Subject: New robot vacuum with self-emptying dock

Hello,

We sell household appliances through our own web shop. Our present robot vacuum comes back too often: hair stops the brush, people dislike emptying the bin, and some sets arrive with a flat battery or a cracked shell. We want a new set: a robot that vacuums and wet-mops, and a dock that charges it and empties its dust. We plan 60,000 sets a year, at a works cost of at most €110 without the carton.

The robot must drive under furniture with 110 mm of clearance, pass between chair legs 370 mm apart and cross 12 mm door sills. It must find its way in dark rooms. We need 6000 Pa of suction, 50 minutes at full power, a full charge within 8 hours and at least 200 mL of mopping water.

The dock stands against a wall. It may be 380 mm wide and 370 mm high, and the parked robot may reach 550 mm from the wall. It empties with 17 kPa, using 650 W at 230 V. A home makes about 60 mL of dust a day. The owner should deal with it once a month and not breathe it.

Everything travels by parcel. The set may weigh 8.5 kg unpacked, must survive 800 mm drops in its carton, and must start after six months in a warehouse. If something fails, we would rather exchange part of the set by post than take it all back. Owners must clear the main brush without tools, and reach a blockage anywhere in the dock with a screwdriver at most.

It is for the EU: IEC 60335-2-2 for safety, UN 38.3 for the battery.

We assume you have the usual appliance maker's shop and suppliers: sheet metal, electronics assembly, die casting, plastics and rubber, machining, springs, textiles, printing and packaging.

Regards,
Marta, product management

The designer's answer:

**What the brief turns into**

A month of dust is 30 × 60 mL = 1.8 L. The worst loads are a blocked dust path at 17 kPa, the robot's wheels at a sill, and the parcel.

| Choice | Taken | Why the other loses |
|---|---|---|
| Dust exit | Port in the robot's rear wall | A floor port needs a ramp reaching at least half the robot's 330 mm, about 165 mm more on a dock 174 mm deep, and the wet cloth would park on it |
| Dust store | Closed bag | A cup needs the same 1.8 L, and the owner tips out loose dust |
| Navigation | Lidar turret, 99 mm high | A camera would fit an 81 mm body but needs light |
| Cleaning head | Fixed nozzle | A floating head needs its own arms and a flexible throat; the cost aim rules it out |
| Dock | Two storeys | In one piece, about 4 kg goes back for any fault |

**A dock that comes apart for the post**

The plinth holds the contacts, homing lamps and dust channel. Motor, bag, mains supply and cord reel are in the upper unit, which weighs about 3 kg (estimate) and lifts off by its handle. Two cones locate it. No more than 24 V crosses the connector between them, so lifting it exposes no mains.

The robot's contact plates lie at 24° to the dock's front, and the sprung pins have 2 mm of travel left outwards, so the robot may park 2 / tan 24° = 4 mm to one side.

**Keeping the dust moving at 17 kPa**

The robot's port is 35 × 18 mm, 616 mm² with its rounded corners. The narrowest place in the dock is the bag's spigot, 30.6 mm in bore, or 735 mm². By area, nothing between the port and the bag is tighter than the port.

The bag chamber holds 3.0 L. Ribs and a grid keep the bag off the walls and the outlet, which leaves it about 2.5 L. A month fills 72% of that.

With the path blocked, the lid carries 0.0169 m² × 17 kPa = 290 N, which presses it shut. The chamber's largest flat is its floor, 115 mm across and 2.8 mm thick: even without its ribs, 0.5 × 0.017 × 115² / 2.8² = 14 MPa, which ABS bears, as it yields at about 40 MPa.

In the robot, a rubber flap closes the port while it cleans. The blower pulls on it with 616 mm² × 6 kPa = 3.7 N, so its panel is 3.4 mm thick, while its hinge is 1 mm.

**Wheels, brushes and the sill**

Brushed motors with moulded spur gears serve the cost aim. The wheel and side brush drives share the motor pinion and the first two gears; the roller drive shares one of them.

| Axis | Ratio | Speed | Rated / peak torque | Output against motor |
|---|---|---|---|---|
| Wheel | 55:1 | 82 rpm, 0.3 m/s | 0.15 / 0.6 N·m | 1.3 W of 4 W |
| Roller | 8.7:1 | 1200 rpm | 0.07 / 0.35 N·m | 8.8 W of 15 W |
| Side brush | 41:1 | 170 rpm | 0.03 / 0.12 N·m | 0.5 W of 2 W |

At a square 12 mm edge the 70 mm tyre has a lever of √(35² − 23²) = 26 mm. With about 9 N on the wheel (estimate) it needs 0.24 N·m, above the rating and below the peak. Grip is the harder limit: 26.4/23 asks for a friction of 1.15, so the tyre's 1.6 mm lugs must catch the edge.

At peak torque the last pinion carries 0.6 / 0.0188 = 32 N, or 32 / (4 × 0.8 × 0.3) = 33 MPa at the tooth root. Nylon takes that for short spells, as it yields at about 45 MPa when moist. The roller's nylon idler is loaded harder: 0.35 / 0.0096 = 36 N on 3.5 mm wide teeth, or 43 MPa. That margin is too thin, so a jam test must show that the main board's 3 A cut-off keeps the torque well below this peak; if not, the teeth must be widened. The axle runs in two bronze bushes, and a post in the wheel housing takes the load above it.

Each wheel hangs on a 60 mm arm that drops 25°, so it follows 25 mm down. The nozzle's sole stands 5 mm above the floor, and a rubber lip closes the gap behind the roller.

**Power, looms and water**

At full power the blower takes 38 W, the roller 14 W, the wheels 8 W, the side brush 2 W and the electronics about 6 W: 68 W. A 14.4 V, 5 Ah pack gives 72 Wh, or 63 minutes. Charging at 1 A takes 5 hours plus the taper. One of the two keys works a power switch, and the robot ships switched off.

Looms run from plugs on the main board across the front. The key leads have loops, so they can be plugged in with the shell held 100 mm clear. The battery lead has one too, so the pack can drop out of its bay. A pump draws from the flat tank under the rear through one 4 × 6 mm silicone tube and feeds four outlets above the cloth through another.

Motors, lidar, blower, pump, pack, sensors, pleated filters, bag, reel and mains supply are bought.

**Pieces and processes at 60,000 a year**

At 45 s a shot, one cavity makes 60,000 parts in 750 hours, and the first gears, four to a set, in 3,000. So moulds with slides pay.

| Pieces | Material | Process | What it asks of the shape |
|---|---|---|---|
| Chassis, upper shell, plinth, ducts, tank | ABS | Injection moulding | 0.6° draft, walls mostly 2 to 2.7 mm |
| Bumper, top cover, turret cap, dock lid | PC-ABS, for knocks | Injection moulding | Slides for windows and hinge |
| Dock's upper skins; bag chamber; motor case | PC-ABS V0; ABS V0; PP V0, because of the mains | Injection moulding | Open sides closed by slides |
| Bin, bin lid, windows | PC | Injection moulding | Windows behind snap barbs |
| Gears | Acetal against nylon | Injection moulding | Teeth in one mould half |
| Roller gear case | PA6-GF30 | Injection moulding | Drafted bearing seat |
| Tyres; side brush arms | TPE; TPU | Moulded over their hubs | Parted at mid-width |
| Roller core; blades | ABS; TPU | Extrusion | Constant section |
| Mouth seal; motor cups | Silicone; EPDM | Rubber moulding | Must strip off the core |
| Flat seals, lip, cloth | Foam, NBR, microfibre | Die cutting | Flat outline |
| Axles; bushes | Free-cutting steel; bronze | Turning; sintering | Knurled seats; plain rings |
| Caster stem, contact pins | Steel, brass | Cold heading | Round, headed |
| Leaf springs, rear contacts | Stainless strip, brass | Stamping | Constant thickness |

**Putting it together, and getting back in**

Wheel arms, brush drives, roller, bin and tank are built aside. Caster, arms and drives go on the chassis, then ducts, blower, lidar and main board. The upper shell closes it, and bumper and strip follow. Battery, roller, guard and tank go in from below, the bin and top cover from above. In the dock's upper unit, reel, mains supply and board go on the base, then the bag chamber with its motor, the shell and the end shell, and last the lid, deck and handle.

The brush guard has four ramped snap hooks and pulls off by hand; the roller then lifts out. A hatch with four screws under the plinth opens the channel. The riser is open once the upper unit is off.

**Check**

| Target | Verdict |
|---|---|
| 60,000 a year | Met with single-cavity moulds at the assumed cycle |
| €110 | Not costed; brushed motors, shared gears and the fixed nozzle serve it, but a priced parts list must settle it |
| 110 mm clearance | Met: 99 mm |
| Legs 370 mm apart | Met: 333 mm; the side brush bends |
| 12 mm sills | To be tested; grip is doubtful at a square edge, so the lugs' hold must be worked out first, and the lugs deepened if they slip |
| Dark rooms | Met by lidar |
| 6000 Pa | Blower's rating; to be tested at the nozzle |
| 50 minutes | 63 calculated; to be tested |
| 8 hour charge | About 6 calculated; to be tested |
| 200 mL water | Met: about 240 mL, of which the pump reaches about 220 |
| Dock 380 × 370 mm | Met: 339 × 332 mm with the lid shut |
| 550 mm from wall | Met: 490 mm, 503 mm to the bristle tips |
| 17 kPa, 650 W, 230 V | Motor's ratings; to be tested in the dock, with charging held off meanwhile |
| Dust once a month, not breathed | 1.8 L in about 2.5 L; filter and bag to be tested; the bag's collar needs a shutter for its 34 mm hole, not in the model yet |
| 8.5 kg | Met: 7.3 kg estimated |
| 800 mm drops | To be tested, once the carton's cushions are designed |
| Six months' storage | To be tested; an estimated 10 µA × 4,380 h takes 44 mAh, and the cells' own loss of about 2% a month some 600 mAh; the charge at packing must cover both |
| Exchange by post | Met: robot, upper unit or plinth |
| Main brush without tools | Met; the side brush has one screw; how well the roller resists hair is to be tested |
| Blockages | Met |
| IEC 60335-2-2, UN 38.3 | To be tested |

Four more weak spots stay open. The fixed nozzle cannot follow deep carpet. The cloth does not lift, so the owner takes the tank off for carpets. Marta has yet to say whether both will do; if not, the head must float and the tank must lift. The upper unit rests on the plinth by its weight, so the carton must hold each separately. The bag cannot use all of its nominal 3.0 L.

design.py (build123d, millimetres) builds the pieces and their assembly, and ends with product, the parts list, where each made piece names the folder of its shop programs. Its other words: bodies: what moves as one, the first standing still; joins: how the copies of a body hold; joints: a tree, each at 0 in the pose drawn; stops: copies that meet at the end of a range; couples: gears, screws, belts and cables; followers: pushed along until they touch; springs: their two ends; cables: drawn only; order: each copy with the way it comes from, and how far; show: about six seconds of the product at work; bends: pressed aside as the other moves; limbs: a latch, tab or flap that bends as part of its piece; yearly: how many are made in a year; spec: the ratings, loads, sizes and flows of such a product; drives: what moves each axis; tools: tool points with their payload. Part 1 of 4:

FILE: design.py
"""A lidar robot that vacuums and mops, backed against its self-emptying dock.

The origin is on the floor under the robot's centre. The robot faces -y; dock pieces are built round the dock's centre.
"""
from functools import cache
from math import acos, atan2, cos, degrees, hypot, pi, radians, sin, sqrt, tan

from build123d import *


# ---------------------------------------------------------------- mouldings and screws
WALL, SKIN, DRAFT = 2, 2.7, 0.6  # inner wall, the dock's outer wall, degrees
LEAN = tan(radians(DRAFT))
COVE, RIB_COVE = WALL / 2, WALL / 4  # radius in the corner between two walls, and at the root of a rib or boss
SHUT_OFF = 4  # degrees that an edge leans where the mould's halves shut on each other
STUB_ROOM = 0.7  # left free for the stub of a gate
CHASSIS_GATE, CHASSIS_GATE_D = (0, -28), 6
DECK_GATE_X, BASE_GATE_X, END_GATE_Z = -90, 40, 206  # the dock's pieces are gated at its back
DECK_GATE_W, BASE_GATE_W, END_GATE_W, LID_GATE_W = 8, 12, 8, 10
BOSS, PILOT, CLEAR = 6, 2.3, 3.2  # for the 2.9 thread-forming screw
SMALL_BOSS, SMALL_PILOT, SMALL_CLEAR = 4.6, 1.7, 2.5  # for the 2.2 screw
BOARD = 1.6
GRIP, KNURL_GRIP = 0.09, 0.05  # interference of a press fit in a moulding: plain, and over a knurl or spline
BARB, HOOK_T, HOOK_W, HOOK_LEAN = 0.5, 1.4, 8, 0.2  # snap hooks

# ---------------------------------------------------------------- robot, outside
BODY_R, SKIRT_Z, RIM_Z = 165, 17, 81
COVER_D, COVER_Z, COVER_T = 299, 80, 2.4
DECK_Z, LEDGE_Z, LIP_Z = COVER_Z - COVER_T, 74.2, 74.4
BUMPER_END, SHELL_END = 2.5, 5.4  # degrees behind the wheel line
BUMPER_TRAVEL, BUMPER_FLOAT = 4, 2  # backward, and sideways at its ends as it rocks
STRIP_R, STRIP_TOP, STRIP_END = 166.3, 27, -4
WINDOW_Z, WINDOW_H = 40.5, 24
TURRET, TURRET_D, TURRET_Z, TURRET_POST = (0, -28), 70, 99, -2
GROOVE_L, GROOVE_W, GROOVE_D = 256, 4, 83
BUTTON_AT, BUTTON_D, BUTTON_Z = (0, -105), 20, 80.3
VENT_Z, VENT_PITCH, VENT_ROWS, VENT_H = 22.5, 5.3, 10, 2.2
VENT_COLUMNS = ((23, 38), (41, 56), (59, 74))  # along y
CONTACT_X, CONTACT_Z, CONTACT_W, CONTACT_H, CONTACT_T, CONTACT_TAB = 67.5, 70, 27, 10, 0.46, 5
BRUSH, BRUSH_R, BRUSH_ARMS = (-101, -95), 84, (192, 312, 72)

# ---------------------------------------------------------------- robot, inside
BELLY_Z, BELLY_R, BELLY_REAR, RAMP_R = 12, 138, 34, 149.5  # the belly's edge is a ramp that lifts the nose over a sill
PLATE_Z = 19.5
BELLY_TOP, PLATE_TOP = BELLY_Z + WALL, PLATE_Z + WALL
SHELL_TOWERS = [(-56, -126), (56, -126), (101, -88), (-86, -36), (-84, 44), (98, 66), (-44, 130), (44, 130)]
TOWER_TOP = 64
STRIP_TOWERS = [(-155.5, -22), (-125.5, -94.5), (-59, -145.5), (59, -145.5), (125.5, -94.5), (155.5, -22)]
STRIP_TOWER_TOP, STRIP_TOWER_R, STRIP_FOOT_R = 52, 4.3, 5
MAGNETS, SEAT_W, SEAT_L = [(-75, -52), (75, -52), (0, 118)], 9.4, 10.8
CAP_SCREWS = [(40.5 * cos(radians(a)), 40.5 * sin(radians(a))) for a in (45, 135, 225, 315)]

TRACK, WHEEL_D, WHEEL_W, RIM_D = 230, 70, 18, 62
AXLE_Z, ARM_L, ARM_DROP, ARM_X = WHEEL_D / 2, 60, 25, 125
WELL = [(104.4, 38), (104.4, -76.2), (126, -76.2), (138.7, -74.6), (141.2, -69), (141.2, 38)]
WELL_SCREWS = [(98.2, -41), (147.5, -47), (122, 45)]
JOURNAL_D, STUB_D, HORN_T, HORN_R = 28.4, 8, 5, 32.5
SADDLES = [(JOURNAL_D + 0.4, 100, 106), (STUB_D + 0.3, 139, 145)]  # bore, from and to along x
ROOF_Z, SPRING_X, SPRING_L, SPRING_D, SPRING_WIRE = 56.2, 130.5, 85, 6.5, 0.8
DROP_SWITCH, BUMP_SWITCH = (117.9, -44.7), (150.4, -13.1)
SWITCH_HOLES = [(-3.25, 4.8), (3.25, 4.8)]

FINE, COARSE, SHIFT, BACKLASH = 0.5, 0.8, 0.3, 0.16  # modules; profile shift and backlash in modules
PINION, FIRST, SECOND, WHEEL_GEAR, BRUSH_GEAR, IDLER, ROLLER_GEAR = 12, 52, 39, 47, 35, 30, 24  # teeth
CASE_WALL, CASE_H, GEAR_L, GEAR_W = 1.6, 11.2, 9.3, 3.5
PIN_D, PIN_BORE, PIN_FOOT, GEAR_PIN_L = 2, 1.98, -1.6, 14
GEAR_Z, LID_Z = CASE_WALL + 0.15, CASE_H + CASE_WALL
AXLE_BUSH, BRUSH_BUSH = (5, 8, 4), (7, 10, 8)  # bore, outside, length
MOTOR_D = 24.4
# screw spacing, thread, boss, its height and shaft: the face of a 370 or 310 motor, and of a 385 motor
FACE_370, FACE_385, ROLLER_SPACER = (17, 3, 6.3, 1.4, 2), (16, 2.5, 10, 2.6, 2.3), 1.2
BRUSH_CASE_TURN, BRUSH_EARS = -12, [(72, 4), (36, -20.8)]
ROLLER_Z, ROLLER_D, ROLLER_ENDS, ROLLER_CORE_D, ROLLER_HEX, PEG = 20, 41, (-82, 79), 24, 11, 5.5
TUNNEL_ENDS, TUNNEL_R, BLOCK_X, BLOCK = (-99, 80.4), 22, -83.4, 16
ROLLER_CASE_X, ROLLER_EAR_Z, ROLLER_EARS = 87, 42, [(90.2, -40), (90.2, 22)]
THROAT_W, THROAT_Z, THROAT_H, THROAT_Y, THROAT_LEAN = 60, 38, 18, 25.2, 9
GUARD_HOOK_X, GUARD_HOOK_Y, GUARD_CATCH_Z = 55, 27.7, 22
NOZZLE_Z, SCOOP_Y, LIP_W = 5, 12.2, 14  # the guard's sole; where its 45 degree scoop would meet the floor; the lip that lies on it

CASTER, CASTER_TRAIL, CASTER_D, CASTER_CUP_D, CASTER_SKIRT_Z, CASTER_ROOF = (0, -116), 5, 26, 45, 15, 39
BATTERY, BATTERY_Y, BAY_ROOF = (135, 38, 38), -60, 52
BATTERY_SCREWS = [(-76, -52), (76, -52), (-16, -86), (16, -86)]
BATTERY_LEAD, COVER_SEAT = (56, -56), BELLY_Z + 0.6
CLIFF = (15, 8, 10)
CLIFFS = [(-36, -139, 0), (36, -139, 0), (-147.5, -35.5, 90), (147.5, -35.5, 90)]  # ahead of the caster, and ahead and outside of each tyre
LEAF_X, LEAF_Y, LEAF_Z, LEAF_T, LEAF_H, LEAF_RIB = 14, -148.2, 32, 0.3, 6, 3.2
LEAF_GRIP, LEAF_ROOT, LEAF_ARM, LEAF_BEND = 8, 13, 25.5, 13.8
MAIN_BOARD_Z, MAIN_BOARD_SCREWS = 57, [(-79, -73), (79, -73), (-13, -118), (13, -118)]
MAIN_BOARD = [(-85, -68), (-85, -100), (-40, -130), (40, -130), (85, -100), (85, -68)]
MAIN_SOCKETS = {
    "right wheel": (-66, -73), "lidar": (-53, -73), "blower": (-40, -73), "rear eye": (-27, -73), "contacts": (26, -73),
    "roller": (36, -73),
    "battery": (50, -73), "left wheel": (66, -73), "right drop": (-81, -81), "right bump": (-81, -88), "right side cliff": (-81, -95.5),
    "left drop": (81, -81), "left bump": (81, -88), "left side cliff": (81, -95.5), "side brush": (-62, -108), "pump": (59, -109),
    "speaker": (68, -103), "right cliff": (-42, -122), "left cliff": (42, -122), "front eye": (-28, -125), "keys": (28, -125)}
KEY_SOCKET, KEY_FOOT, KEY_SEAT, KEY_SWITCH_H = (15, 0), 2, 3.2, 5  # heights above the key board
KEY_GAP, KEY_SWING = 0.4, 3  # over the switch; the degrees that close this gap and the switch's 0.25
KEY_SCREWS, KEY_DROP, KEY_LAMPS = [(0, -26), (0, 26)], 11.2, [(-13, -13), (-13, 0), (-13, 13)]
FRONT_EYE_Z, FRONT_EYE_SCREWS, REAR_EYE_Z = 49, [(-10, -133), (10, -133)], 65
LIDAR_EAR_Z, LIDAR_SCREWS = 61, [(-30, -58), (30, -58), (-38, 2), (38, 2)]
LIDAR_MOTOR, BELT_Z, BELT_D, LIDAR_GROOVE_D, LIDAR_PULLEY_D = (-52, -20), 66, 2, 58, 13
BIN_X, BIN_REAR, BIN_TOP, BIN_CATCH = (-44, 76), 92, 75, 10
HEPA_Z, HEPA_TOP, PARTITION_X, PARTITION_T = 58, 68, -31.6, 1.4  # the filter roofs the dust; clean air goes down behind the partition
FILTER_Y, FILTER_Z, FILTER_W, FILTER_H = 57, 48, 36, 32  # the clean air's window
BIN_INLET_W, BIN_INLET_H, BIN_INLET_Z = 56, 15, 46
PORT_Z, PORT_W, PORT_H = 40, 35, 18
DUCT_Y, DUCT_SCREWS = BIN_REAR + 3.8, [(-29, 109), (29, 109)]
BLOWER, BLOWER_D, BLOWER_Z, BLOWER_EAR_Z = (-90, 84), 66, 38, 44
BLOWER_SCREWS = [(-127.5, 90.5), (-54, 97)]
SNOUT_Y, SNOUT_Z, EXHAUST_X, HOOD_X = 62, 49, -123.5, -46.9
TANK_X, TANK_FRONT, TANK_R, TANK_TOP, CLOTH_T, MOP_T = 110, 41, 159, 18.3, 4, 1.8
MOP_Z = 3  # the plate's underside: on the floor it squeezes the cloth's pile by 1 mm
DRIPS, GALLERY_W = (-84, -28, 28, 84), 2
TANK_HOOK_X, TANK_HOOK_Y, TANK_FILLER = 114.4, 99, (-30, 130)
PUMP, PUMP_TOP, PUMP_EAR_Z, PUMP_SCREWS = (77, 112), 39.5, 30, [(81, 99), (81, 125)]
SOCKET_D, SOCKET_TOP = 6.4, PLATE_Z + 6  # bores for the 4 x 1.5 O-rings
GLAND_D, GLAND_Z, GLAND_W = 4.1, PLATE_Z + 0.8, 2  # their grooves
BARBS, TUBE_SPAN = [(-11.5, 4), (-11.5, -4)], 22  # on the pump: suction, drip
SPEAKER = (139, 58, 50)

# ---------------------------------------------------------------- dock, outside
DOCK_Y, DOCK_W, DOCK_D, DOCK_R = 246, 334, 151.6, 49  # plan at the upper seam
PLINTH_Z, SEAM_Z, DOCK_Z, GAP = 110, 303, 332, 0.3
SHOULDER, SHOULDER_R, PLINTH_TAPER, HEEL_R = 7, 12, 1.2, 4  # degrees and radius, at the top and at the floor
END_SEAM_X, LID_SEAM_X = -102, -35.5
ARCH_W, ARCH_Z, ARCH_R = 197, 99, 52
PANEL_AT, PANEL_W, PANEL_H, PANEL_R, PANEL_BORDER = (53, 224), 94, 110, 32, 6
OVAL_Z, OVAL_W, OVAL_H, OVAL_X, GRILLE_X, GRILLE_PITCH = 206, 66, 170, -169.5, -162, 6
PLUG_Z = 158
DIMPLES = [(-52.5, 135.5), (52.5, 135.5)]  # y, z
UPSTAND_X, UPSTAND_W, UPSTAND_Z = 130, 60, 172
HANDLE_PIVOT, HANDLE_W, HANDLE_R, HANDLE_SWING = (-50, 324.8), 17.5, 7.2, 92
LID_PIVOT, TAB_W, TAB_R, LID_SWING = (-43, 327.8), 30.6, 4.2, 110
LID_TAIL, LID_PIN_L = (-23.5, -1.3), 40  # the tip of the stop lever under the deck, from the pivot
DISH_X, DISH_W, DISH_L, DISH_DEPTH = -117, 48, 98, 3
LID_DISH_X, LID_DISH_W, LID_DISH_D, LID_DISH_R = 61.5, 187, 126, 42
MOUTH_W, MOUTH_H, SEAL_BITE = 76, 26, 0.6

# ---------------------------------------------------------------- dock, inside
BASE_Z, FOOT_H, PLINTH_TOWER_Z = 1, 3, 84
FLOOR_Z = BASE_Z + SKIN
PLINTH_TOWERS = [(-130, -45), (-130, 45), (115, -48), (115, 48), (-20, 52)]
FEET = [(-108, -61), (-108, 61), (100, -61), (100, 61)]
BEACON_Y, BEACON_SCREWS = -52, [(-54, 78), (54, 78), (-80, 64), (80, 64)]  # x, z
BEACON_BOARD = [(-84, 59), (84, 59), (84, 72), (70, 86), (-70, 86), (-84, 72)]
LAMP_Z, LAMP_X, MASK_CELLS, MASK_Z, MASK_L = 80, (2, 24), ((0.6, 10), (22.6, 42)), (75, 84), 20  # on each side of the middle
MASK_PEGS = [(-16, LAMP_Z), (16, LAMP_Z)]
PLUNGER, PLUNGER_NOSE, PLUNGER_STOP = 8, -91.3, -68
PLUNGER_OUT, PLUNGER_IN = 2, 3  # travel left to each side when the robot is docked
PIN_L, PIN_SHANK, PIN_HEAD_D, PIN_HEAD_H = 44, 3, 6, 2.8
RISER_X, RISER_D, RISER_L, CHANNEL_Z = 147.5, 32, 44, 41  # the dirt's way is nowhere smaller than the robot's port
HATCH_X, HATCH_W, HATCH_Z = (48, 152), 30, 7.5  # the clean-out opening under the channel
HATCH_SCREWS = [(x, y) for x in (56, 140) for y in (-26.5, 26.5)]
CONES, LINK_AT, LINK_EARS, LINK_EAR_H = [(-60, -58), (-60, 58)], (-32, 38), [(0, -11), (0, 11)], 5
UNIT_TOP, HOOD_Z = PLINTH_Z + SKIN, UPSTAND_Z + 3
INLET_FOOT = HOOD_Z + WALL + 3  # squeezes its 4 mm foam seal by a quarter
TUB_X, TUB_D, TUB_R, TUB_Z, TUB_RIM, TUB_WALL = (-28, 128), 124, 36, 139, 324, 2.8
TUB_RIBS, GUARD_X, GUARD_W = range(8, 93, 14), -16.5, 88
TUB_LEGS = [(-6, -47), (-6, 47), (100, -46), (100, 46)]
TUB_SCREWS = [(-43, -56), (-43, 56), (134, -38), (134, 38)]
DECK_SCREWS = [(-112, -65), (-112, 65), (-70, -65), (-70, 65)]
INLET_Z, FAN_Z, FAN_D, CASE_X, CASE_SPLIT, CASE_END = 274, 232, 105, -37, -80, -141.9
EXHAUST_W, EXHAUST_H, EXHAUST_T, EXHAUST_R = 54, 88, 10, 12
GRILLE_FOOT, SLEEVE_X, SLEEVE_ENDS = 180, -149, (183, 285)  # the grille's lower edge, and the sleeve that its hooks catch
FAN_MOUNTS = [(-31, -31), (-31, 31), (31, -31), (31, 31)]
CASE_SCREWS = [(-45, -45), (-45, 45), (45, -45), (45, 45)]
REEL_X, REEL_SCREWS, BOSS_Z = -92, [(-112, -52), (-112, 52), (-54, -41)], 120
POWER_BOARD_AT, POWER_BOARD = (18, 0), (76, 74)
POWER_BOARD_SCREWS = [(-34, -33), (34, -33), (-34, 33), (34, 33)]
POWER_SOCKETS = {"mains": (-27, -12), "motor": (-27, 12), "supply in": (-6, -26), "supply out": (32, -16), "link": (-12, 32),
                 "keys": (4, 32),
                 "display": (20, 32), "lid": (32, 12)}
BEACON_SOCKET, BEACON_PADS = (-32, 66), [(-60, 64), (60, 64)]
SUPPLY_AT, SUPPLY_SCREWS = (92, 0), [(92, -22), (92, 22)]
LID_SWITCH, LID_LEVER, SPIGOT_D = (152, -24), 1, 35
DISPLAY_Y, DISPLAY_SIZE = -66, (66, 56, 5)
LID_MAGNETS, LID_MAGNET_Z = [(141, -11), (141, 11)], 321

PLAN, SIDE, FRONT = Plane.XY, Plane.YZ, Plane.XZ  # heights along +z, +x and -y


# ================================================================ sketches and features
def polar(r, angle, about=(0, 0)):
    return about[0] + r * cos(radians(angle)), about[1] + r * sin(radians(angle))


def swung(spots, angle, origin):
    """Places on a part that is turned by an angle and set at an origin."""
    return [polar(hypot(x, y), angle + degrees(atan2(y, x)), origin) for x, y in spots]


def sided(spots, side):
    return [(side * x, y) for x, y in spots]


def disc(d, *spots):
    with BuildSketch() as s:
        with Locations(*(spots or [(0, 0)])):
            Circle(d / 2)
    return s.sketch


def plate(w, h, r=0, *spots):
    with BuildSketch() as s:
        with Locations(*(spots or [(0, 0)])):
            RectangleRounded(w, h, r) if r else Rectangle(w, h)
    return s.sketch


def span(x0, x1, y0, y1, r=0):
    return plate(abs(x1 - x0), abs(y1 - y0), r, ((x0 + x1) / 2, (y0 + y1) / 2))


def oblong(w, h, *spots):
    with BuildSketch() as s:
        with Locations(*(spots or [(0, 0)])):
            SlotOverall(max(w, h), min(w, h), rotation=90 * (h > w))
    return s.sketch


def outline(*points, r=0, grow=0):
    """A closed outline. A point (x, y, "via") lies on an arc between its neighbours."""
    if sum(a[0] * b[1] - a[1] * b[0] for a, b in zip(points, points[1:] + points[:1])) < 0:
        points = points[::-1]
    with BuildSketch() as s:
        with BuildLine():
            for a, b, c in zip(points, points[1:] + points[:1], points[2:] + points[:2]):
                if len(b) == 3:
                    ThreePointArc(a, b[:2], c)
                elif len(a) == 2:
                    Line(a, b)
        make_face()
        if grow:
            offset(amount=grow, kind=Kind.INTERSECTION)
        if r:
            fillet(s.vertices(), r)
    return s.sketch


def wrap(circles, grow=0):
    """The outline of a band stretched round circles (x, y, r)."""
    outer = [max(circles, key=lambda c: c[0] * cos(radians(a)) + c[1] * sin(radians(a)) + c[2]) for a in range(360)]
    ring = [c for c, before in zip(outer, outer[-1:] + outer) if c != before]
    leaves = []
    for a, b in zip(ring, ring[1:] + ring[:1]):
        dx, dy = b[0] - a[0], b[1] - a[1]
        leaves.append(degrees(atan2(dy, dx) - acos((a[2] - b[2]) / hypot(dx, dy))))
    points = []
    for c, start, end in zip(ring, leaves[-1:] + leaves, leaves):
        r, middle = c[2] + grow, start + (end - start) % 360 / 2
        points += [polar(r, start, c), (*polar(r, middle, c), "via"), polar(r, end, c)]
    return outline(*points)


def pad(sketch, start, end, draft=DRAFT, on=PLAN, mode=Mode.ADD):
    """Extrudes a sketch from one height to another, narrowing by the draft as it goes."""
    way = on.z_dir * (1 if end > start else -1)
    faces = [on.offset(start).location * face for face in sketch.faces()]
    faces = [face if face.normal_at().dot(way) > 0 else -face for face in faces]
    return extrude(faces, amount=abs(end - start), taper=draft, mode=mode)


def pocket(sketch, start, end, draft=DRAFT, on=PLAN):
    pad(sketch, start, end, draft, on, Mode.SUBTRACT)


def lump(sketch, start, end, draft=DRAFT, on=PLAN):
    """The same extrusion as a tool body, not yet part of the piece."""
    return pad(sketch, start, end, draft, on, Mode.PRIVATE)


def corners(body, inside=True):
    """The edges at which a body's faces meet in an inside corner, or in an outside one."""
    normals, found = {}, ShapeList()
    for face in body.faces():
        for edge in face.edges():
            normal = face.normal_at(edge @ 0.5)
            other = normals.setdefault(edge, normal)
            if other.get_angle(normal) > 5 and (other.cross(normal).dot(edge % 0.5) > 0) == inside:
                found.append(edge)
    return found


def around(edges, spots, reach):
    """Those of the edges that run round one of the spots, between two distances from it."""
    within = lambda edge, x, y: all(reach[0] < hypot((edge @ t).X - x, (edge @ t).Y - y) < reach[1] for t in (0, 0.5, 1))
    return ShapeList(edge for edge in edges if any(within(edge, *at) for at in spots))


def level(edges, z):
    """Those of the edges that lie at a height."""
    return ShapeList(edge for edge in edges if all(abs((edge @ t).Z - z) < 0.01 for t in (0, 0.5, 1)))


def rounded(body, mouth, r=COVE):
    """A tool body with its outside corners rounded, but for those at the height of its mouth."""
    edges = corners(body, inside=False)
    return body.fillet(r, edges - level(edges, mouth))


def rooted(body, floor, r=COVE):
    """A tool body with a fillet where it stands on, or hangs from, a floor at that height."""
    ground = lump(plate(500, 500), floor, floor + (-20 if body.center().Z > floor else 20), 0)
    whole = ground + body
    return whole.fillet(r, level(corners(whole), floor)) - ground


def hollow(sketch, mouth, floor, r=COVE, draft=DRAFT):
    """A pocket with fillets in its corners."""
    add([rounded(room, mouth, r) for room in lump(sketch, mouth, floor, draft).solids()], mode=Mode.SUBTRACT)


def stand(sketch, foot, top, r=RIB_COVE, draft=DRAFT):
    """A pad with a fillet at its foot."""
    add([rooted(body, foot, r) for body in lump(sketch, foot, top, draft).solids()])


def holes(d, spots, start, end, on=PLAN):
    pocket(disc(d, *spots), start, end, 0, on)


def pilots(spots, mouth, floor, on=PLAN, d=PILOT):
    """Cored holes for thread-forming screws."""
    pocket(disc(d + 0.1, *spots), mouth, floor, on=on)


def bosses(spots, foot, top, floor=None, on=PLAN, d=BOSS, pilot=PILOT, root=0):
    """Screw bosses from foot to top, cored down to floor; upright ones may have a fillet at their root."""
    plan = disc(d + 2 * LEAN * abs(top - foot), *spots)
    stand(plan, foot, top, root) if root else pad(plan, foot, top, on=on)
    pilots(spots, top, foot if floor is None else floor, on, pilot)


def towers(spots, foot, top, bore=6.2, wall=1.6):
    """Hollow towers; the screw goes up inside and bears under the top."""
    wide = bore + 2 * LEAN * (top - foot)
    pad(disc(wide + 2 * wall, *spots), foot, top)
    pocket(disc(wide, *spots), foot, top - WALL)
    holes(CLEAR, spots, top - WALL, top)


def turned(*points, mode=Mode.ADD, at=(0, 0)):
    """Revolves a profile of (radius, height) about an upright axis."""
    return revolve(Pos(*at) * (FRONT.location * outline(*points)), Axis((*at, 0), (0, 0, 1)), mode=mode)


def seat(d, mouth, floor, at=(0, 0), land=2.4):
    """A bore for a press fit: a drafted lead-in, and a straight land at its floor."""
    start = floor + (land if mouth > floor else -land)
    turned((0, mouth), (d / 2 + tan(radians(1)) * abs(mouth - start), mouth), (d / 2, start), (d / 2, floor), (0, floor),
           mode=Mode.SUBTRACT, at=at)


def lead_in(d, spots, mouth, way, size=0.4):
    """A chamfer at the mouth of upright holes that go up (1) or down (-1) from there."""
    for at in spots:
        turned((0, mouth), (d / 2 + size, mouth), (d / 2, mouth + way * size), (0, mouth + way * size), mode=Mode.SUBTRACT, at=at)


HOOK_WINDOW = span(-HOOK_LEAN, 1.8, -HOOK_W / 2, HOOK_W / 2)  # lets the mould form the barb


def hook_post(window, foot, barb):
    """The steel that reaches through the window to the barb. It tapers as the hook does, and so shuts off on a lean."""
    return lump(HOOK_WINDOW, window, foot, 0) + lump(span(-1.2, 1.8, -HOOK_W / 2, HOOK_W / 2), foot, barb, SHUT_OFF)


def hook(foot, catch, ramp=0, taper=SHUT_OFF):
    """A snap hook whose face leans to x = 0 and whose barb points to +x; with a ramp under the barb it lets go when pulled."""
    crest, top = catch + ramp, catch + ramp + 3
    side = outline((-HOOK_T - 0.4, foot), (-HOOK_LEAN, foot), (0, catch), (BARB + 0.1, crest), (BARB + 0.1, crest + 0.6), (-0.5, top),
                   (-HOOK_T, top))
    return lump(side, -HOOK_W, HOOK_W, 0, FRONT) & lump(plate(20, HOOK_W), foot, top, taper)


def teeth(count, module, shift):
    """A spur gear of 20 degrees with one tooth on +x; the flanks are arcs through the involute."""
    angle, pitch = radians(20), module * count / 2
    base, root, tip = pitch * cos(angle), pitch + module * (shift - 1.25), pitch + module * (shift + 1)
    half = (pi / 2 + 2 * shift * tan(angle) - BACKLASH / 2) / count + tan(angle) - angle
    flank = lambda r: degrees(half - tan(acos(min(base / r, 1))) + acos(min(base / r, 1)))
    low = base if base > root + 0.2 * module else root
    mid, points = (low + tip) / 2, []
    for k in range(count):
        at = lambda r, side: polar(r, 360 * k / count + side * flank(r))
        tooth = [at(low, -1), (*at(mid, -1), "via"), at(tip, -1), at(tip, 1), (*at(mid, 1), "via"), at(low, 1)]
        points += [at(root, -1), *tooth, at(root, 1)] if low > root else tooth
    return outline(*points)


# ================================================================ robot: chassis and covers
def wall_r(z, depth=0):
    """The radius of the robot's wall at a height, that deep under its face."""
    return BODY_R - LEAN * (z - SKIRT_Z) - depth


def drum(depth):
    """The room inside the robot's wall, that deep under its face."""
    return turned((0, 0), (wall_r(0, depth), 0), (wall_r(90, depth), 90), (0, 90), mode=Mode.PRIVATE)


def sector(angle, rear):
    """What lies behind, or ahead of, the two radial ends of a wall."""
    end, far = polar(220, angle), 220 if rear else -220
    return lump(outline((0, 0), end, (end[0], far), (-end[0], far), (-end[0], end[1])), *((0, 90) if rear else (90, 0)))


def rim(*inner):
    """The wall and the raised rim that bumper and upper shell share, closed by an inner edge."""
    return turned((wall_r(SKIRT_Z, 2.2), SKIRT_Z), (BODY_R, SKIRT_Z), (wall_r(77), 77), (163.4, 79.7, "via"), (160.8, RIM_Z),
                  (159.2, 80.5), (155, 77.7, "via"), (150.3, 76.4), *inner, (150.3, LIP_Z), (155.8, 75.8, "via"),
                  (160.4, 78.7), (161.7, 78, "via"), (wall_r(76.6, 2.2), 76.6), mode=Mode.PRIVATE)


def under_rim():
    """All that lies within the wall and under the middle of the rim."""
    return turned((0, SKIRT_Z), (BODY_R, SKIRT_Z), (wall_r(77), 77), (160.6, 79.8), (155.4, 76.8), (150.3, 75.4), (148, 76.2), (0, 76.2),
                  mode=Mode.PRIVATE)


def well(side, grow=0, r=0):
    return outline(*sided(WELL, side), r=r, grow=grow)


def tunnel(r, x0, x1, foot):
    """The arch over the roller."""
    arch = outline((-r - 0.3, foot), (-r, ROLLER_Z + 0.5), (0, ROLLER_Z + r, "via"), (r, ROLLER_Z + 0.5), (r + 0.3, foot))
    return lump(arch, x0, x1, 0, SIDE) & lump(span(x0, x1, -40, 40), foot, 60)


def peg_notch():
    """Lets the roller's drive peg through the tunnel's end."""
    x, z = polar(5, SHUT_OFF, (0, ROLLER_Z))
    foot = x + (z - 10) * tan(radians(SHUT_OFF))
    arch = outline((-foot, 10), (-x, z), (0, ROLLER_Z + 5, "via"), (x, z), (foot, 10))
    return lump(arch, TUNNEL_ENDS[1] - 1, TUNNEL_ENDS[1] + WALL + 1, 0, SIDE)


def throat_y(z, off=0):
    """The leaning face of the throat, against which the bin wedges."""
    return THROAT_Y + off - (z - THROAT_Z) * tan(radians(THROAT_LEAN))


def switch_pegs(at, side):
    return [(side * (at[0] + x), at[1] + y) for x, y in SWITCH_HOLES]


NIPPLES = [(PUMP[0] + x - TUBE_SPAN, PUMP[1] + y) for x, y in BARBS]
GUARD_HOOKS = [Pos(x, side * GUARD_HOOK_Y) * Rot(0, 0, side * 90) for x in (-GUARD_HOOK_X, GUARD_HOOK_X) for side in (-1, 1)]
TANK_HOOKS = [Pos(side * TANK_HOOK_X, TANK_HOOK_Y) * Rot(0, 0, 90 - side * 90) for side in (-1, 1)]


def belly(less):
    """The sunken part of the floor plate, that far inside its face."""
    bowl = turned((0, BELLY_Z + less), (BELLY_R - 0.3 * less, BELLY_Z + less), (RAMP_R - 0.3 * less, PLATE_Z + less), (0, PLATE_Z + less),
                  mode=Mode.PRIVATE)
    return bowl & lump(span(-200, 200, -200, BELLY_REAR - less), PLATE_Z + less, BELLY_Z + less)


def footing(sketch):
    """Brings what stands over the belly's ramp up to the floor plate."""
    return lump(sketch, BELLY_Z, PLATE_TOP) & (belly(WALL / 2) + lump(disc(2 * RAMP_R + 1), PLATE_Z + WALL / 2, PLATE_TOP, 0))


def intake_plan(grow=0, r=0):
    """The intake duct's hood at the bin, and its low box under the blower."""
    return (outline((HOOD_X, 33), (-72, 33), (-72, 50), (-57, 67), (-57, 81), (HOOD_X, 81), r=r, grow=grow),
            wrap([(*BLOWER, 22), (-62, 60, 11)], grow))


def make_chassis():
    length, width, _ = BATTERY
    throat_top = THROAT_Z + THROAT_H
    with BuildPart() as p:
        # floor plate, with the belly sunk into its front
        floor = disc(323, (0, 3.3)) & disc(324.6)
        pad(floor, PLATE_Z, PLATE_TOP, 0)
        add(rooted(belly(0), PLATE_Z))
        pad(disc(22, BRUSH), PLATE_Z, BELLY_Z)
        for side in (-1, 1):
            skirt = pad(well(side, WALL), PLATE_Z, BELLY_Z)
            add(rooted(skirt, PLATE_Z) & lump(floor, PLATE_Z, BELLY_Z, 0))
        wells = [rooted(lump(well(side, WALL + LEAN * (PLATE_TOP - BELLY_TOP)), BELLY_TOP, PLATE_TOP), BELLY_TOP) for side in (-1, 1)]
        add(rounded(belly(WALL), PLATE_TOP) + lump(disc(18, BRUSH), PLATE_TOP, BELLY_TOP) - wells, mode=Mode.SUBTRACT)
        # wheel wells with the lower halves of the arm bearings
        for side in (-1, 1):
            wall = pad(well(side, WALL), PLATE_TOP, AXLE_Z)
            add(rooted(wall, PLATE_TOP) & lump(floor - (disc(2 * RAMP_R) & span(-200, 200, -200, BELLY_REAR)), PLATE_TOP, AXLE_Z, 0))
            pocket(well(side, r=COVE), AXLE_Z, BELLY_Z)
            for d, x0, x1 in SADDLES:
                holes(d, [(-ARM_L, AXLE_Z)], side * x0, side * x1, SIDE)
            bosses(sided(WELL_SCREWS[:1], side), BELLY_TOP, AXLE_Z, root=RIB_COVE)
            bosses(sided(WELL_SCREWS[1:], side), PLATE_TOP, AXLE_Z, root=RIB_COVE)
        # roller tunnel and its throat
        arch = tunnel(TUNNEL_R + WALL, TUNNEL_ENDS[0] - WALL, TUNNEL_ENDS[1] + WALL, BELLY_TOP)
        hood = outline((-2, 43), (throat_y(58), 58), (throat_y(30), 30), (throat_y(30) + 0.3, BELLY_TOP), (10, BELLY_TOP))
        arch += lump(hood, -40, 40, 0, SIDE) & lump(plate(THROAT_W + 2 * WALL + 1, 80), BELLY_TOP, 60)
        add(rooted(arch.fillet(COVE, corners(arch)), BELLY_TOP))
        add(rounded(tunnel(TUNNEL_R, *TUNNEL_ENDS, BELLY_Z), BELLY_Z), mode=Mode.SUBTRACT)
        way = outline((-2, 40.6), (throat_y(throat_top), throat_top), (30, throat_top), (30, THROAT_Z),
                      (THROAT_Y - WALL, THROAT_Z), (24.6, BELLY_Z), (-2, BELLY_Z))
        add(rounded(lump(way, -40, 40, 0, SIDE) & lump(plate(THROAT_W + 1, 80), BELLY_Z, 60), BELLY_Z), mode=Mode.SUBTRACT)
        add(peg_notch(), mode=Mode.SUBTRACT)
        pocket(span(TUNNEL_ENDS[1] + WALL, 102, -14.5, 14.5), BELLY_TOP + COVE, BELLY_Z, 0)
        rib_at = lambda y0, y1, foot: lump(span(TUNNEL_ENDS[0] - 1, BLOCK_X - 5.4, y0, y1), 44, foot)
        ribs = [rib_at(BLOCK / 2 - 0.15, 10.2, BELLY_Z + 1), rib_at(0.15 - BLOCK / 2, -10.2, BELLY_Z + 1),
                rib_at(-1, 1, ROLLER_Z + BLOCK / 2 + 0.1)]
        wall = lump(span(TUNNEL_ENDS[0] - 1, TUNNEL_ENDS[0], -20, 20), BELLY_Z + 1, 44, 0)
        for rib in ribs:
            rib += wall
            add(rib.fillet(COVE, corners(rib).filter_by(lambda edge: edge.length > 10)) & tunnel(TUNNEL_R + 1, -110, 0, BELLY_Z))
        bosses(ROLLER_EARS, BELLY_TOP, ROLLER_EAR_Z, BELLY_TOP + 4, root=RIB_COVE)
        for place in GUARD_HOOKS:
            stand(place * span(0.15, 2.2, -6, 6), BELLY_TOP, GUARD_CATCH_Z)
            pocket(place * span(-2.8, 0.15, -4.3, 4.3), BELLY_TOP + COVE, BELLY_Z, 0)
        # battery bay, open below
        stand(plate(length + 8, width + 5, 4, (0, BATTERY_Y)), BELLY_TOP, BAY_ROOF + WALL, COVE)
        hollow(plate(length + 4, width + 1, 2, (0, BATTERY_Y)), BELLY_Z, BAY_ROOF)
        pocket(plate(19, 10, 2, BATTERY_LEAD), BAY_ROOF, BAY_ROOF + WALL, 0)
        pad(disc(12.6, *BATTERY_SCREWS) - plate(length + 4.4, width + 1.4, 2, (0, BATTERY_Y)), BELLY_TOP, COVER_SEAT + 2 * WALL)
        stand(disc(BOSS, *BATTERY_SCREWS), COVER_SEAT + 2 * WALL, 24.6)
        pocket(disc(9.4, *BATTERY_SCREWS), BELLY_Z, COVER_SEAT + WALL)
        pilots(BATTERY_SCREWS, COVER_SEAT + WALL, 23.1)
        # caster cup
        pad(disc(CASTER_CUP_D + 2 * WALL, CASTER), BELLY_TOP, CASTER_ROOF + WALL)
        pocket(disc(CASTER_CUP_D, CASTER), BELLY_Z, CASTER_ROOF)
        fillet(around(corners(p.part), [CASTER], (CASTER_CUP_D / 2 - 1, CASTER_CUP_D / 2 + WALL + 1)), COVE)
        bosses([CASTER], CASTER_ROOF + WALL, CASTER_ROOF + 10, CASTER_ROOF, d=8.5, pilot=4.3, root=COVE)
        # towers and bosses for what is screwed on
        for foot, spots in ((BELLY_Z, SHELL_TOWERS[:4]), (PLATE_Z, SHELL_TOWERS[4:])):
            towers(spots, foot, TOWER_TOP)
        fillet(around(corners(p.part), SHELL_TOWERS, (4.5, 6)).filter_by(lambda edge: edge.center().Z > BELLY_TOP - 0.1), COVE)
        bosses(MAIN_BOARD_SCREWS[:2], BELLY_TOP, MAIN_BOARD_Z, MAIN_BOARD_Z - 10, d=6.4, root=RIB_COVE)
        pocket(disc(4.2, *MAIN_BOARD_SCREWS[:2]), BELLY_Z, MAIN_BOARD_Z - 11.5)
        bosses(MAIN_BOARD_SCREWS[2:], CASTER_ROOF + WALL, MAIN_BOARD_Z, root=RIB_COVE)
        bosses(FRONT_EYE_SCREWS, CASTER_ROOF + WALL, FRONT_EYE_Z, CASTER_ROOF + 1.5, root=RIB_COVE)
        bosses(LIDAR_SCREWS[:2], BAY_ROOF + WALL, LIDAR_EAR_Z, BAY_ROOF + 1, root=RIB_COVE)
        bosses(LIDAR_SCREWS[2:], ROLLER_Z + TUNNEL_R + 0.8, LIDAR_EAR_Z, 45)
        fillet(around(corners(p.part), LIDAR_SCREWS[2:], (BOSS / 2, BOSS)), RIB_COVE)
        bosses(swung(BRUSH_EARS, BRUSH_CASE_TURN, BRUSH), BELLY_TOP, PLATE_TOP, PLATE_TOP - 5.2, d=SMALL_BOSS, pilot=SMALL_PILOT,
               root=RIB_COVE)
        holes(14.4, [BRUSH], BELLY_Z, BELLY_TOP)
        for spots, top in ((BLOWER_SCREWS, BLOWER_EAR_Z), (DUCT_SCREWS, PORT_Z - 1), (PUMP_SCREWS, PUMP_EAR_Z)):
            bosses(spots, PLATE_TOP, top, root=RIB_COVE)
        # a tongue inside the intake duct locates it for bonding
        tongue = (Sketch() + intake_plan(-WALL - 0.1, COVE)) - intake_plan(-WALL - 1.3)
        pad(tongue, PLATE_TOP, PLATE_TOP + 1.5, 0)
        # stiffening ribs
        stand(plate(1.6, 15.6, 0, *[(x, -31.2) for x in (-50, -15, 15, 50)]), BELLY_TOP, 24)
        stand(plate(1.4, 36, 0, *[(x, -99) for x in (-50, 30, 50, 70)]), BELLY_TOP, 20)
        stand(span(24, 92, -100.7, -99.3), BELLY_TOP, 19)
        stand(plate(1.4, 34, 0, *[(x, 127) for x in (-60, -36, 36, 54)]), PLATE_TOP, 26.5)
        stand(span(-64, 60, 139.3, 140.7), PLATE_TOP, 25.5)
        # cliff sensor pockets over their windows
        for x, y, turn in CLIFFS:
            place, (long, wide, _) = Pos(x, y) * Rot(0, 0, turn), CLIFF
            add(footing(place * plate(long + 3.2, wide + 3.2)))
            pad(place * (plate(long + 3, wide + 3) - plate(long - GRIP, wide - GRIP)), PLATE_TOP, PLATE_TOP + 6)
            pocket(place * plate(long - 4, wide - 3.5, 1), PLATE_TOP, BELLY_Z, -DRAFT)
        # the bumper's middle towers run in slots and the others have room, so that a blow from the side rocks it; the end ones stop it
        slots = lambda spots, r, play: plate(2 * (r + play), 30, r, *[(x, y + BUMPER_TRAVEL + r + 0.2 - 15) for x, y in spots])
        pocket(slots(STRIP_TOWERS[2:4], STRIP_TOWER_R, 0.2) + slots(STRIP_TOWERS[1::3], STRIP_TOWER_R, BUMPER_FLOAT), PLATE_Z, PLATE_TOP, 0)
        pocket(slots(STRIP_TOWERS[2:4], STRIP_FOOT_R, 0.3), SKIRT_Z, PLATE_Z, 0)
        x, y = STRIP_TOWERS[-1]
        ends = [(x - 0.4, y), (x + 15, y), (x + 15, y + BUMPER_TRAVEL), (x - 0.4 - BUMPER_FLOAT, y + BUMPER_TRAVEL)]
        for side in (-1, 1):
            pocket(wrap([(*at, STRIP_TOWER_R + 0.1) for at in sided(ends, side)]), PLATE_Z, PLATE_TOP, 0)
        # leaf spring ribs and switch pegs
        for side in (-1, 1):
            rib = lambda grow: span(side * (LEAF_X - grow), side * (LEAF_X + 12 + grow), LEAF_Y - 0.13 - grow, LEAF_Y + LEAF_RIB + 0.13 + grow, 1.3)
            add(footing(rib(0.2) + disc(4, *switch_pegs(BUMP_SWITCH, side))))
            pad(rib(0), PLATE_TOP, LEAF_Z + LEAF_H / 2)
            pad(disc(2 + GRIP, *switch_pegs(BUMP_SWITCH, side)), PLATE_TOP, PLATE_TOP + 4, 0)
        # bin stop, speaker rib, water nipples and the slots for the tank's hooks
        stand(span(BIN_X[1] + 0.2, BIN_X[1] + 2.4, 45, 75), PLATE_TOP, 36)
        stand(span(SPEAKER[0] - 2.4, SPEAKER[0] + 0.3, SPEAKER[1] - 9, SPEAKER[1] + 9), PLATE_TOP, SPEAKER[2] + 8)
        stand(wrap([(*at, SOCKET_D / 2 + 1.6) for at in NIPPLES]), PLATE_TOP, SOCKET_TOP)
        bosses(NIPPLES, SOCKET_TOP, SOCKET_TOP + 7, PLATE_Z, d=4.2, pilot=2)
        for at in NIPPLES:
            r = SOCKET_D / 2
            turned((0, PLATE_Z), (r + 0.3, PLATE_Z), (r, PLATE_Z + 0.6), (r, SOCKET_TOP - 1.6), (0, SOCKET_TOP - 1.6), mode=Mode.SUBTRACT,
                   at=at)
        for place in TANK_HOOKS:
            pocket(place * span(-2.8, 0.1, -4.2, 4.2), PLATE_Z, PLATE_TOP, 0)
    return p.part


def contact_place(side):
    """On the rear wall's pad: x along the wall, y outward."""
    angle = degrees(atan2(CONTACT_X, sqrt(wall_r(CONTACT_Z) ** 2 - CONTACT_X ** 2)))
    return Rot(0, 0, -side * angle) * Pos(0, wall_r(CONTACT_Z) + 1, CONTACT_Z)


def flanks():
    height = LEDGE_Z - PLATE_TOP
    side = outline((-8.3, PLATE_TOP), (17, PLATE_TOP), (17 - LEAN * height, LEDGE_Z), (-8.3 + tan(radians(SHUT_OFF)) * height, LEDGE_Z))
    return drum(4.7) & lump(side, -200, 200, 0, SIDE)


def cover_seats(grow=0):
    """Slots for the top cover's bosses. They point at the keys, so the cover stays true there however it has shrunk."""
    slot = oblong(SEAT_L + 2 * grow, SEAT_W + 2 * grow)
    return Sketch() + [Pos(x, y) * Rot(0, 0, degrees(atan2(y - BUTTON_AT[1], x - BUTTON_AT[0]))) * slot for x, y in MAGNETS]


def make_upper_shell():
    under = DECK_Z - WALL
    keys = [(BUTTON_AT[0] + x, BUTTON_AT[1] + y) for x, y in KEY_SCREWS]
    with BuildPart() as p:
        # deck, with a lower ledge in front for the bumper to slide on
        turned((0, under), (143.5, under), (143.5, LEDGE_Z - WALL), (153, LEDGE_Z - WALL), (153, LEDGE_Z),
               (145.5, LEDGE_Z), (145.4, DECK_Z), (0, DECK_Z))
        pocket(oblong(8 + 2 * BUMPER_FLOAT, 21, *[(x, y + BUMPER_TRAVEL - 5.5) for x, y in STRIP_TOWERS]), LEDGE_Z, LEDGE_Z - WALL, 0)
        add(sector(SHELL_END, True) & lump(disc(330) - disc(284), 70, under, 0), mode=Mode.SUBTRACT)
        add(rim((149.5, 76.4), (149.5, DECK_Z), (141, DECK_Z), (141, under), (147, under), (147.5, LIP_Z)) & sector(SHELL_END, True))
        # end walls, and the flanks that close the gap behind the bumper
        ends = (under_rim() & sector(SHELL_END, True)) - Pos(0, 2.2) * sector(SHELL_END, True)
        room = drum(6.9) & lump(disc(340), 0, LEDGE_Z - WALL, 0)
        add(((ends + flanks()) & lump(disc(340) - disc(287), PLATE_TOP, 90, 0)) - room)
        for side in (-1, 1):
            # vent
            slots = [((a + b) / 2, VENT_Z + k * VENT_PITCH) for a, b in VENT_COLUMNS for k in range(VENT_ROWS)]
            vent = lump(oblong(VENT_COLUMNS[0][1] - VENT_COLUMNS[0][0], VENT_H, *slots), side * 170, side * 140, 0, SIDE)
            add(vent, mode=Mode.SUBTRACT)
            # pad and slots for the charging contact
            add(contact_place(side) * lump(plate(CONTACT_W + 1, CONTACT_H + 4, 1), 2.4, 0, 20, FRONT))
            x = side * CONTACT_X
            pocket(plate(9, 1.2, 0, *[(x, CONTACT_Z + k * (CONTACT_H / 2 + 0.18)) for k in (-1, 1)]), -160, -144.5, 0, FRONT)
        # emptying port and homing eye
        pocket(plate(PORT_W, PORT_H, 4, (0, PORT_Z)) + oblong(12, 6, (0, REAR_EYE_Z)), -170, -158, 0, FRONT)
        # openings and bosses under the top cover
        pocket(disc(TURRET_D + 2.6, TURRET) + oblong(BUTTON_D + 0.8, 2 * BUTTON_D + 0.8, BUTTON_AT), DECK_Z, under, 0)
        pad(bin_plan(BIN_TOP, 2.8) + bin_ears(2.8), under, under - 3, 0)
        pocket(bin_plan(BIN_TOP, 1) + bin_ears(1), DECK_Z, under - 3)
        bosses(SHELL_TOWERS, under, TOWER_TOP)
        bosses(swung(CAP_SCREWS, TURRET_POST, TURRET), under, 72, DECK_Z, d=SMALL_BOSS, pilot=SMALL_PILOT)
        bosses(keys, under, BUTTON_Z - KEY_DROP + KEY_SEAT, DECK_Z, d=SMALL_BOSS, pilot=SMALL_PILOT)
        pad(cover_seats(1.55), under, DECK_Z - 4.2)
        pad(disc(9, *MAGNETS), DECK_Z - 4.2, DECK_Z - 7)
        pocket(cover_seats(), DECK_Z, DECK_Z - 2.5, 0)
        holes(6.1, MAGNETS, DECK_Z - 2.5, DECK_Z - 5.5)
    return p.part


def make_top_cover():
    r = COVER_D / 2
    with BuildPart() as p:
        turned((0, DECK_Z), (r, DECK_Z), (r - 0.05, COVER_Z - 0.5), (r - 0.6, COVER_Z), (0, COVER_Z))
        with BuildSketch(Plane.XY.offset(COVER_Z)) as groove:
            with Locations(TURRET):
                Circle(GROOVE_D / 2)
                SlotOverall(GROOVE_L, GROOVE_W)
            fillet([v for v in groove.vertices() if abs(v.X) < GROOVE_D / 2 and abs(abs(v.Y - TURRET[1]) - GROOVE_W / 2) < 0.01], 22)
        extrude(amount=-0.8, mode=Mode.SUBTRACT)
        pocket(disc(TURRET_D + 3.6, TURRET) + oblong(BUTTON_D + 0.6, 2 * BUTTON_D + 0.6, BUTTON_AT), COVER_Z, DECK_Z, 0)
        pad(disc(9, *MAGNETS), DECK_Z, DECK_Z - 2.4, 0)
        holes(6.1, MAGNETS, DECK_Z - 2.4, DECK_Z + 0.6)
    return p.part


def window(grow=0):
    top = WINDOW_Z + WINDOW_H
    with BuildSketch() as s:
        Polygon((-48.5, WINDOW_Z), (48.5, WINDOW_Z), (37, top), (-37, top), align=None)
        fillet(s.vertices().group_by(Axis.Y)[-1], 17)
        fillet(s.vertices().group_by(Axis.Y)[0], 8.5)
        if grow:
            offset(amount=grow)
    return s.sketch


def make_bumper():
    with BuildPart() as p:
        add(rim() & sector(BUMPER_END, False))
        pocket(span(-200, 200, -200, STRIP_END), SKIRT_Z, STRIP_TOP, SHUT_OFF)  # the strip's ends lean
        pocket(window(), 170, 150, 0, FRONT)
        add(lump(disc(BOSS + 0.5, *STRIP_TOWERS), 80, STRIP_TOWER_TOP) & under_rim())
        pilots(STRIP_TOWERS, STRIP_TOWER_TOP, 75.5)
    return p.part


def make_front_window():
    with BuildPart() as p:
        add((lump(window(-0.1), 170, 150, 0, FRONT) & drum(0)) - drum(2.3))
        add((lump(window(2.5), 170, 140, 0, FRONT) & drum(2.25)) - drum(3.85))  # bonding flange
        add(lump(window(-2.5), 170, 140, 0, FRONT) & drum(2.4), mode=Mode.SUBTRACT)
    return p.part

def make_bumper_strip():
    with BuildPart() as p:
        turned((162.8, SKIRT_Z), (STRIP_R, SKIRT_Z), (STRIP_R - 0.15, STRIP_TOP - 1.6), (165.8, STRIP_TOP - 0.7, "via"),
               (164.9, STRIP_TOP - 0.2), (163, STRIP_TOP - 0.2))
        pad(span(-200, 200, -200, STRIP_END - 0.2), SKIRT_Z, STRIP_TOP, SHUT_OFF, mode=Mode.INTERSECT)
        # flanges that pass under the chassis
        flange = (disc(327) - disc(308)) & (span(-133, 133, -200, -87) + span(-200, 200, -27, -8))
        pad(flange + disc(2 * STRIP_FOOT_R, *STRIP_TOWERS), SKIRT_Z, PLATE_Z - 0.2, 0)
        fillet(level(corners(p.part), PLATE_Z - 0.2), RIB_COVE)
        towers(STRIP_TOWERS, SKIRT_Z, STRIP_TOWER_TOP, bore=5.7, wall=1.1)
    return p.part


def turret_bore():
    return turned((0, 70), (32.3, 70), (31.9, 94), (30, 95.8), (3, TURRET_Z - 2.3), (0, TURRET_Z - 2.3), mode=Mode.PRIVATE)


def make_turret_cap():
    r, slot_top = TURRET_D / 2, COVER_Z + 9.5
    with BuildPart() as p:
        turned((0, TURRET_Z - 0.3), (3, TURRET_Z - 0.3), (17, TURRET_Z - 0.53, "via"), (30.6, TURRET_Z - 1.2), (31.4, TURRET_Z),
               (32.6, TURRET_Z),
               (34.4, 95, "via"), (r, slot_top), (r - 0.9, slot_top), (r - 0.7, COVER_Z - 0.3), (r + 1, COVER_Z - 0.3), (r + 1.1, 72),
               (44, 72), (44, 70), (r - 1, 70), (r - 1.1, 77.8), (0, 77.8))
        fillet(level(corners(p.part), 72), COVE)
        add(turret_bore(), mode=Mode.SUBTRACT)
        # three windows leave three posts
        lights = span(-40, -18.7, -40, 40) + span(-14.3, 40, 2.5, 40) + span(-14.3, 40, -40, -2.5)
        pocket(lights, COVER_Z - 0.3, slot_top, 0)
        holes(SMALL_CLEAR, CAP_SCREWS, 70, 72)
    return p.part


def key_cap(plan, side):
    """A hollow cap on a spring tongue, with a stem over its switch."""
    centre, screw, foot = (0, side * BUTTON_D / 2), (0, side * KEY_SCREWS[1][1]), KEY_FOOT - KEY_DROP
    with BuildPart() as p:
        pad(plan(0.1), foot, -0.4)
        extrude(p.faces().sort_by(Axis.Z)[-1], amount=0.4, taper=40)
        turned((0, -0.7), (2, -0.7), (5, -0.5, "via"), (7.5, 0), (7.5, 1), (0, 1), mode=Mode.SUBTRACT, at=centre)
        pad(span(-2, 2, side * (BUTTON_D - 1), screw[1]) + oblong(14, 6, screw), foot, KEY_SEAT - KEY_DROP, 0)
        pad(disc(5.4, screw), foot, -KEY_DROP, 0)
        hollow(plan(-1.4), foot, -2.2, RIB_COVE)
        pad(disc(2.4, centre), -2.2, KEY_SWITCH_H + KEY_GAP - KEY_DROP)
        holes(SMALL_CLEAR, [screw], KEY_SEAT - KEY_DROP, -KEY_DROP)
    return p.part


def make_round_key():
    return key_cap(lambda grow: disc(BUTTON_D + 2 * grow, (0, BUTTON_D / 2)), 1)


def make_long_key():
    """Fills the rest of the opening, hollowed out round the other key."""
    return key_cap(lambda grow: (oblong(BUTTON_D + 2 * grow, 2 * BUTTON_D + 2 * grow) & span(-20, 20, -30, 3.5 + 3 * min(grow, 0)))
                   - disc(BUTTON_D + 0.9 - 2 * grow, (0, BUTTON_D / 2)), -1)


def make_rear_contact():
    """A plate with two tabs that are pushed through the wall."""
    t, half = CONTACT_T, CONTACT_H / 2
    with BuildPart() as p:
        with BuildSketch(SIDE) as section:
            Polygon((-CONTACT_TAB, -half), (t, -half), (t, half), (-CONTACT_TAB, half), align=None)
            fillet(section.vertices().group_by(Axis.X)[-1], 2 * t)
            with BuildSketch(mode=Mode.PRIVATE) as inside:
                Polygon((-6, t - half), (0, t - half), (0, half - t), (-6, half - t), align=None)
                fillet(inside.vertices().group_by(Axis.X)[-1], t)
            add(inside.sketch, mode=Mode.SUBTRACT)
        extrude(amount=CONTACT_TAB / 2, both=True)
        pad(plate(CONTACT_W, CONTACT_H - 6 * t, 1), 0, -t, 0, FRONT)
    return p.part


def make_bottom_cover():
    with BuildPart() as p:
        pad(outline((-82, -35), (-82, -66), (-70, -84), (-24, -92), (24, -92), (70, -84), (82, -66), (82, -35), r=4), BELLY_Z,
            BELLY_Z - WALL, 2)
        pad(plate(1.6, 30, 0, *[(side * (BATTERY[0] / 2 + 1), BATTERY_Y) for side in (-1, 1)]), BELLY_Z, BELLY_Z + 3, 0)
        # the screws' heads are sunk, so that no sill catches them
        pad(disc(9, *BATTERY_SCREWS), BELLY_Z, COVER_SEAT + WALL)
        pocket(disc(6.2, *BATTERY_SCREWS), BELLY_Z - WALL, COVER_SEAT)
        holes(CLEAR, BATTERY_SCREWS, COVER_SEAT, COVER_SEAT + WALL)
    return p.part


def make_leaf_spring():
    """A hairpin that grips its rib, and an arm that pushes the bumper out."""
    t, r = LEAF_T, 4 * LEAF_T
    with BuildPart() as p:
        with BuildSketch():
            with BuildLine():
                FilletPolyline((LEAF_GRIP, LEAF_RIB + t / 2), (-t / 2, LEAF_RIB + t / 2), (-t / 2, -t / 2), (LEAF_ROOT, -t / 2),
                               polar(LEAF_ARM, -LEAF_BEND, (LEAF_ROOT, -t / 2)), radius=r + t / 2)
            trace(line_width=t)
        extrude(amount=LEAF_H / 2, both=True)
    return p.part


# ================================================================ robot: gear drives
def centres(module, a, b):
    return module * (a + b) / 2


def tip(count, module, shift):
    return module * (count / 2 + 1 + shift)


def train(steps):
    """Axis positions, from the motor's on, for steps of (centre distance, direction)."""
    spots = [(0, 0)]
    for distance, angle in steps:
        spots.append(polar(distance, angle, spots[-1]))
    return spots


def rebased(spots):
    """The same train with its output at the origin."""
    return [(x - spots[-1][0], y - spots[-1][1]) for x, y in spots]


STAGE_1, STAGE_2 = centres(FINE, PINION, FIRST), centres(COARSE, PINION, SECOND)
ARM_AXES = train([(STAGE_1, 0), (STAGE_2, 0), (centres(COARSE, PINION, WHEEL_GEAR), 0)])
BRUSH_AXES = rebased(train([(STAGE_1, 180), (STAGE_2, 180), (centres(COARSE, PINION, BRUSH_GEAR), 180)]))
ROLLER_AXES = rebased(train([(STAGE_1, 8), (centres(COARSE, PINION, IDLER), -72), (centres(COARSE, IDLER, ROLLER_GEAR), -92)]))
ARM_LUGS = [(24, -16.5), (24, 16.5), (46, -19.3), (46, 19.3)]
BRUSH_LUGS = [(6, -17.5), (31, 16.7), (59, -14.4)]
ROLLER_LUGS = [(14.5, 9), (-18.5, 10), (-16, 50)]


def envelope(axes, second, last):
    """The circles that a train needs: motor screws and three wheels, each with running room."""
    radii = (11.3, tip(FIRST, FINE, -SHIFT), second, last)
    return [(*at, r + 0.7) for at, r in zip(axes, radii)]


ARM_ROOM = envelope(ARM_AXES, tip(SECOND, COARSE, -SHIFT), tip(WHEEL_GEAR, COARSE, -SHIFT))
BRUSH_ROOM = envelope(BRUSH_AXES, tip(SECOND, COARSE, -SHIFT), tip(BRUSH_GEAR, COARSE, -SHIFT))
ROLLER_ROOM = envelope(ROLLER_AXES, tip(IDLER, COARSE, -SHIFT), tip(ROLLER_GEAR, COARSE, SHIFT))


def gear_tray(room, axes, lugs):
    pad(wrap(room, CASE_WALL), 0, CASE_H)
    hollow(wrap(room), CASE_H, CASE_WALL, CASE_WALL / 2)
    bosses(lugs, 0, CASE_H, CASE_WALL, d=SMALL_BOSS, pilot=SMALL_PILOT)
    pad(disc(4, *axes[1:3]), 0, PIN_FOOT - 1, 0)
    holes(PIN_BORE, axes[1:3], PIN_FOOT - 0.05, CASE_WALL)
    lead_in(PIN_BORE, axes[1:3], CASE_WALL, -1)


def gear_lid(room, axes, lugs):
    """The two gear pins are its dowels."""
    pad(wrap(room, CASE_WALL - 0.1) + disc(SMALL_BOSS + 0.6, *lugs), CASE_H, LID_Z, 0)
    holes(SMALL_CLEAR, lugs, CASE_H, LID_Z)
    pad(disc(4, *axes[1:3]), LID_Z, LID_Z + 0.7, 0)
    holes(PIN_BORE, axes[1:3], CASE_H, LID_Z - 0.35)
    lead_in(PIN_BORE, axes[1:3], CASE_H, 1)


def motor_face(axes, z0, z1, face=FACE_370):
    spacing, thread, boss, *_ = face
    angle = degrees(atan2(axes[1][1] - axes[0][1], axes[1][0] - axes[0][0]))
    holes(boss + 0.1, axes[:1], z0, z1)
    holes(thread + 0.2, [polar(spacing / 2, angle + turn, axes[0]) for turn in (-90, 90)], z0, z1)


def wheel_arm():
    with BuildPart() as p:
        # the motor's barrel is the arm's inner journal
        barrel = pad(Rot(0, 0, 90) * disc(JOURNAL_D + 2), 0, 104.7 - ARM_X)
        add(rooted(barrel, 0, CASE_WALL / 2) & lump(wrap(ARM_ROOM, CASE_WALL), 0, -WALL))
        pad(disc(JOURNAL_D), 104.7 - ARM_X, -26)
        hollow(disc(MOTOR_D + 0.8), -26, 0, CASE_WALL / 2)
        gear_tray(ARM_ROOM, ARM_AXES, ARM_LUGS)
        motor_face(ARM_AXES, 0, CASE_WALL)
        # horn for the spring and the stops
        pad(span(-HORN_T / 2, HORN_T / 2, 12.8, HORN_R - 3.8), 0, 9)
        pad(span(-HORN_T / 2, HORN_T / 2, HORN_R - 4, HORN_R + 3), 0, 4.4)
        pad(disc(4.1, (HORN_T / 2 - 2.15, HORN_R)), 4.4, 9)  # the spring's hook goes round this peg
        pad(disc(12, ARM_AXES[3]), 0, -3.4)
        seat(AXLE_BUSH[1] - GRIP, CASE_WALL, -2.4, ARM_AXES[3])
        holes(6, ARM_AXES[3:], -3.4, -2.4)
    return p.part


def make_left_arm():
    return wheel_arm()


def make_right_arm():
    with BuildPart() as p:
        add(mirror(wheel_arm(), Plane.XZ, mode=Mode.PRIVATE))
    return p.part


def make_arm_cover():
    with BuildPart() as p:
        gear_lid(ARM_ROOM, ARM_AXES, ARM_LUGS)
        pad(disc(11), LID_Z, 16)
        pad(disc(STUB_D), 16, 18.4, 0)
        pocket(disc(5), CASE_H, 17)
        pad(disc(11.5, ARM_AXES[3]), LID_Z, 16)
        seat(AXLE_BUSH[1] - GRIP, CASE_H, CASE_H + 4, ARM_AXES[3])
        holes(6, ARM_AXES[3:], CASE_H + 4, 16)
    return p.part


POST_Y = HORN_T / 2 - ARM_L + SPRING_L
POST_W = 4.4  # at its root
POST_WINDOW = span(SPRING_X - POST_W / 2, SPRING_X + POST_W / 2, POST_Y + 3, POST_Y + 5.4)  # lets the mould form the lip
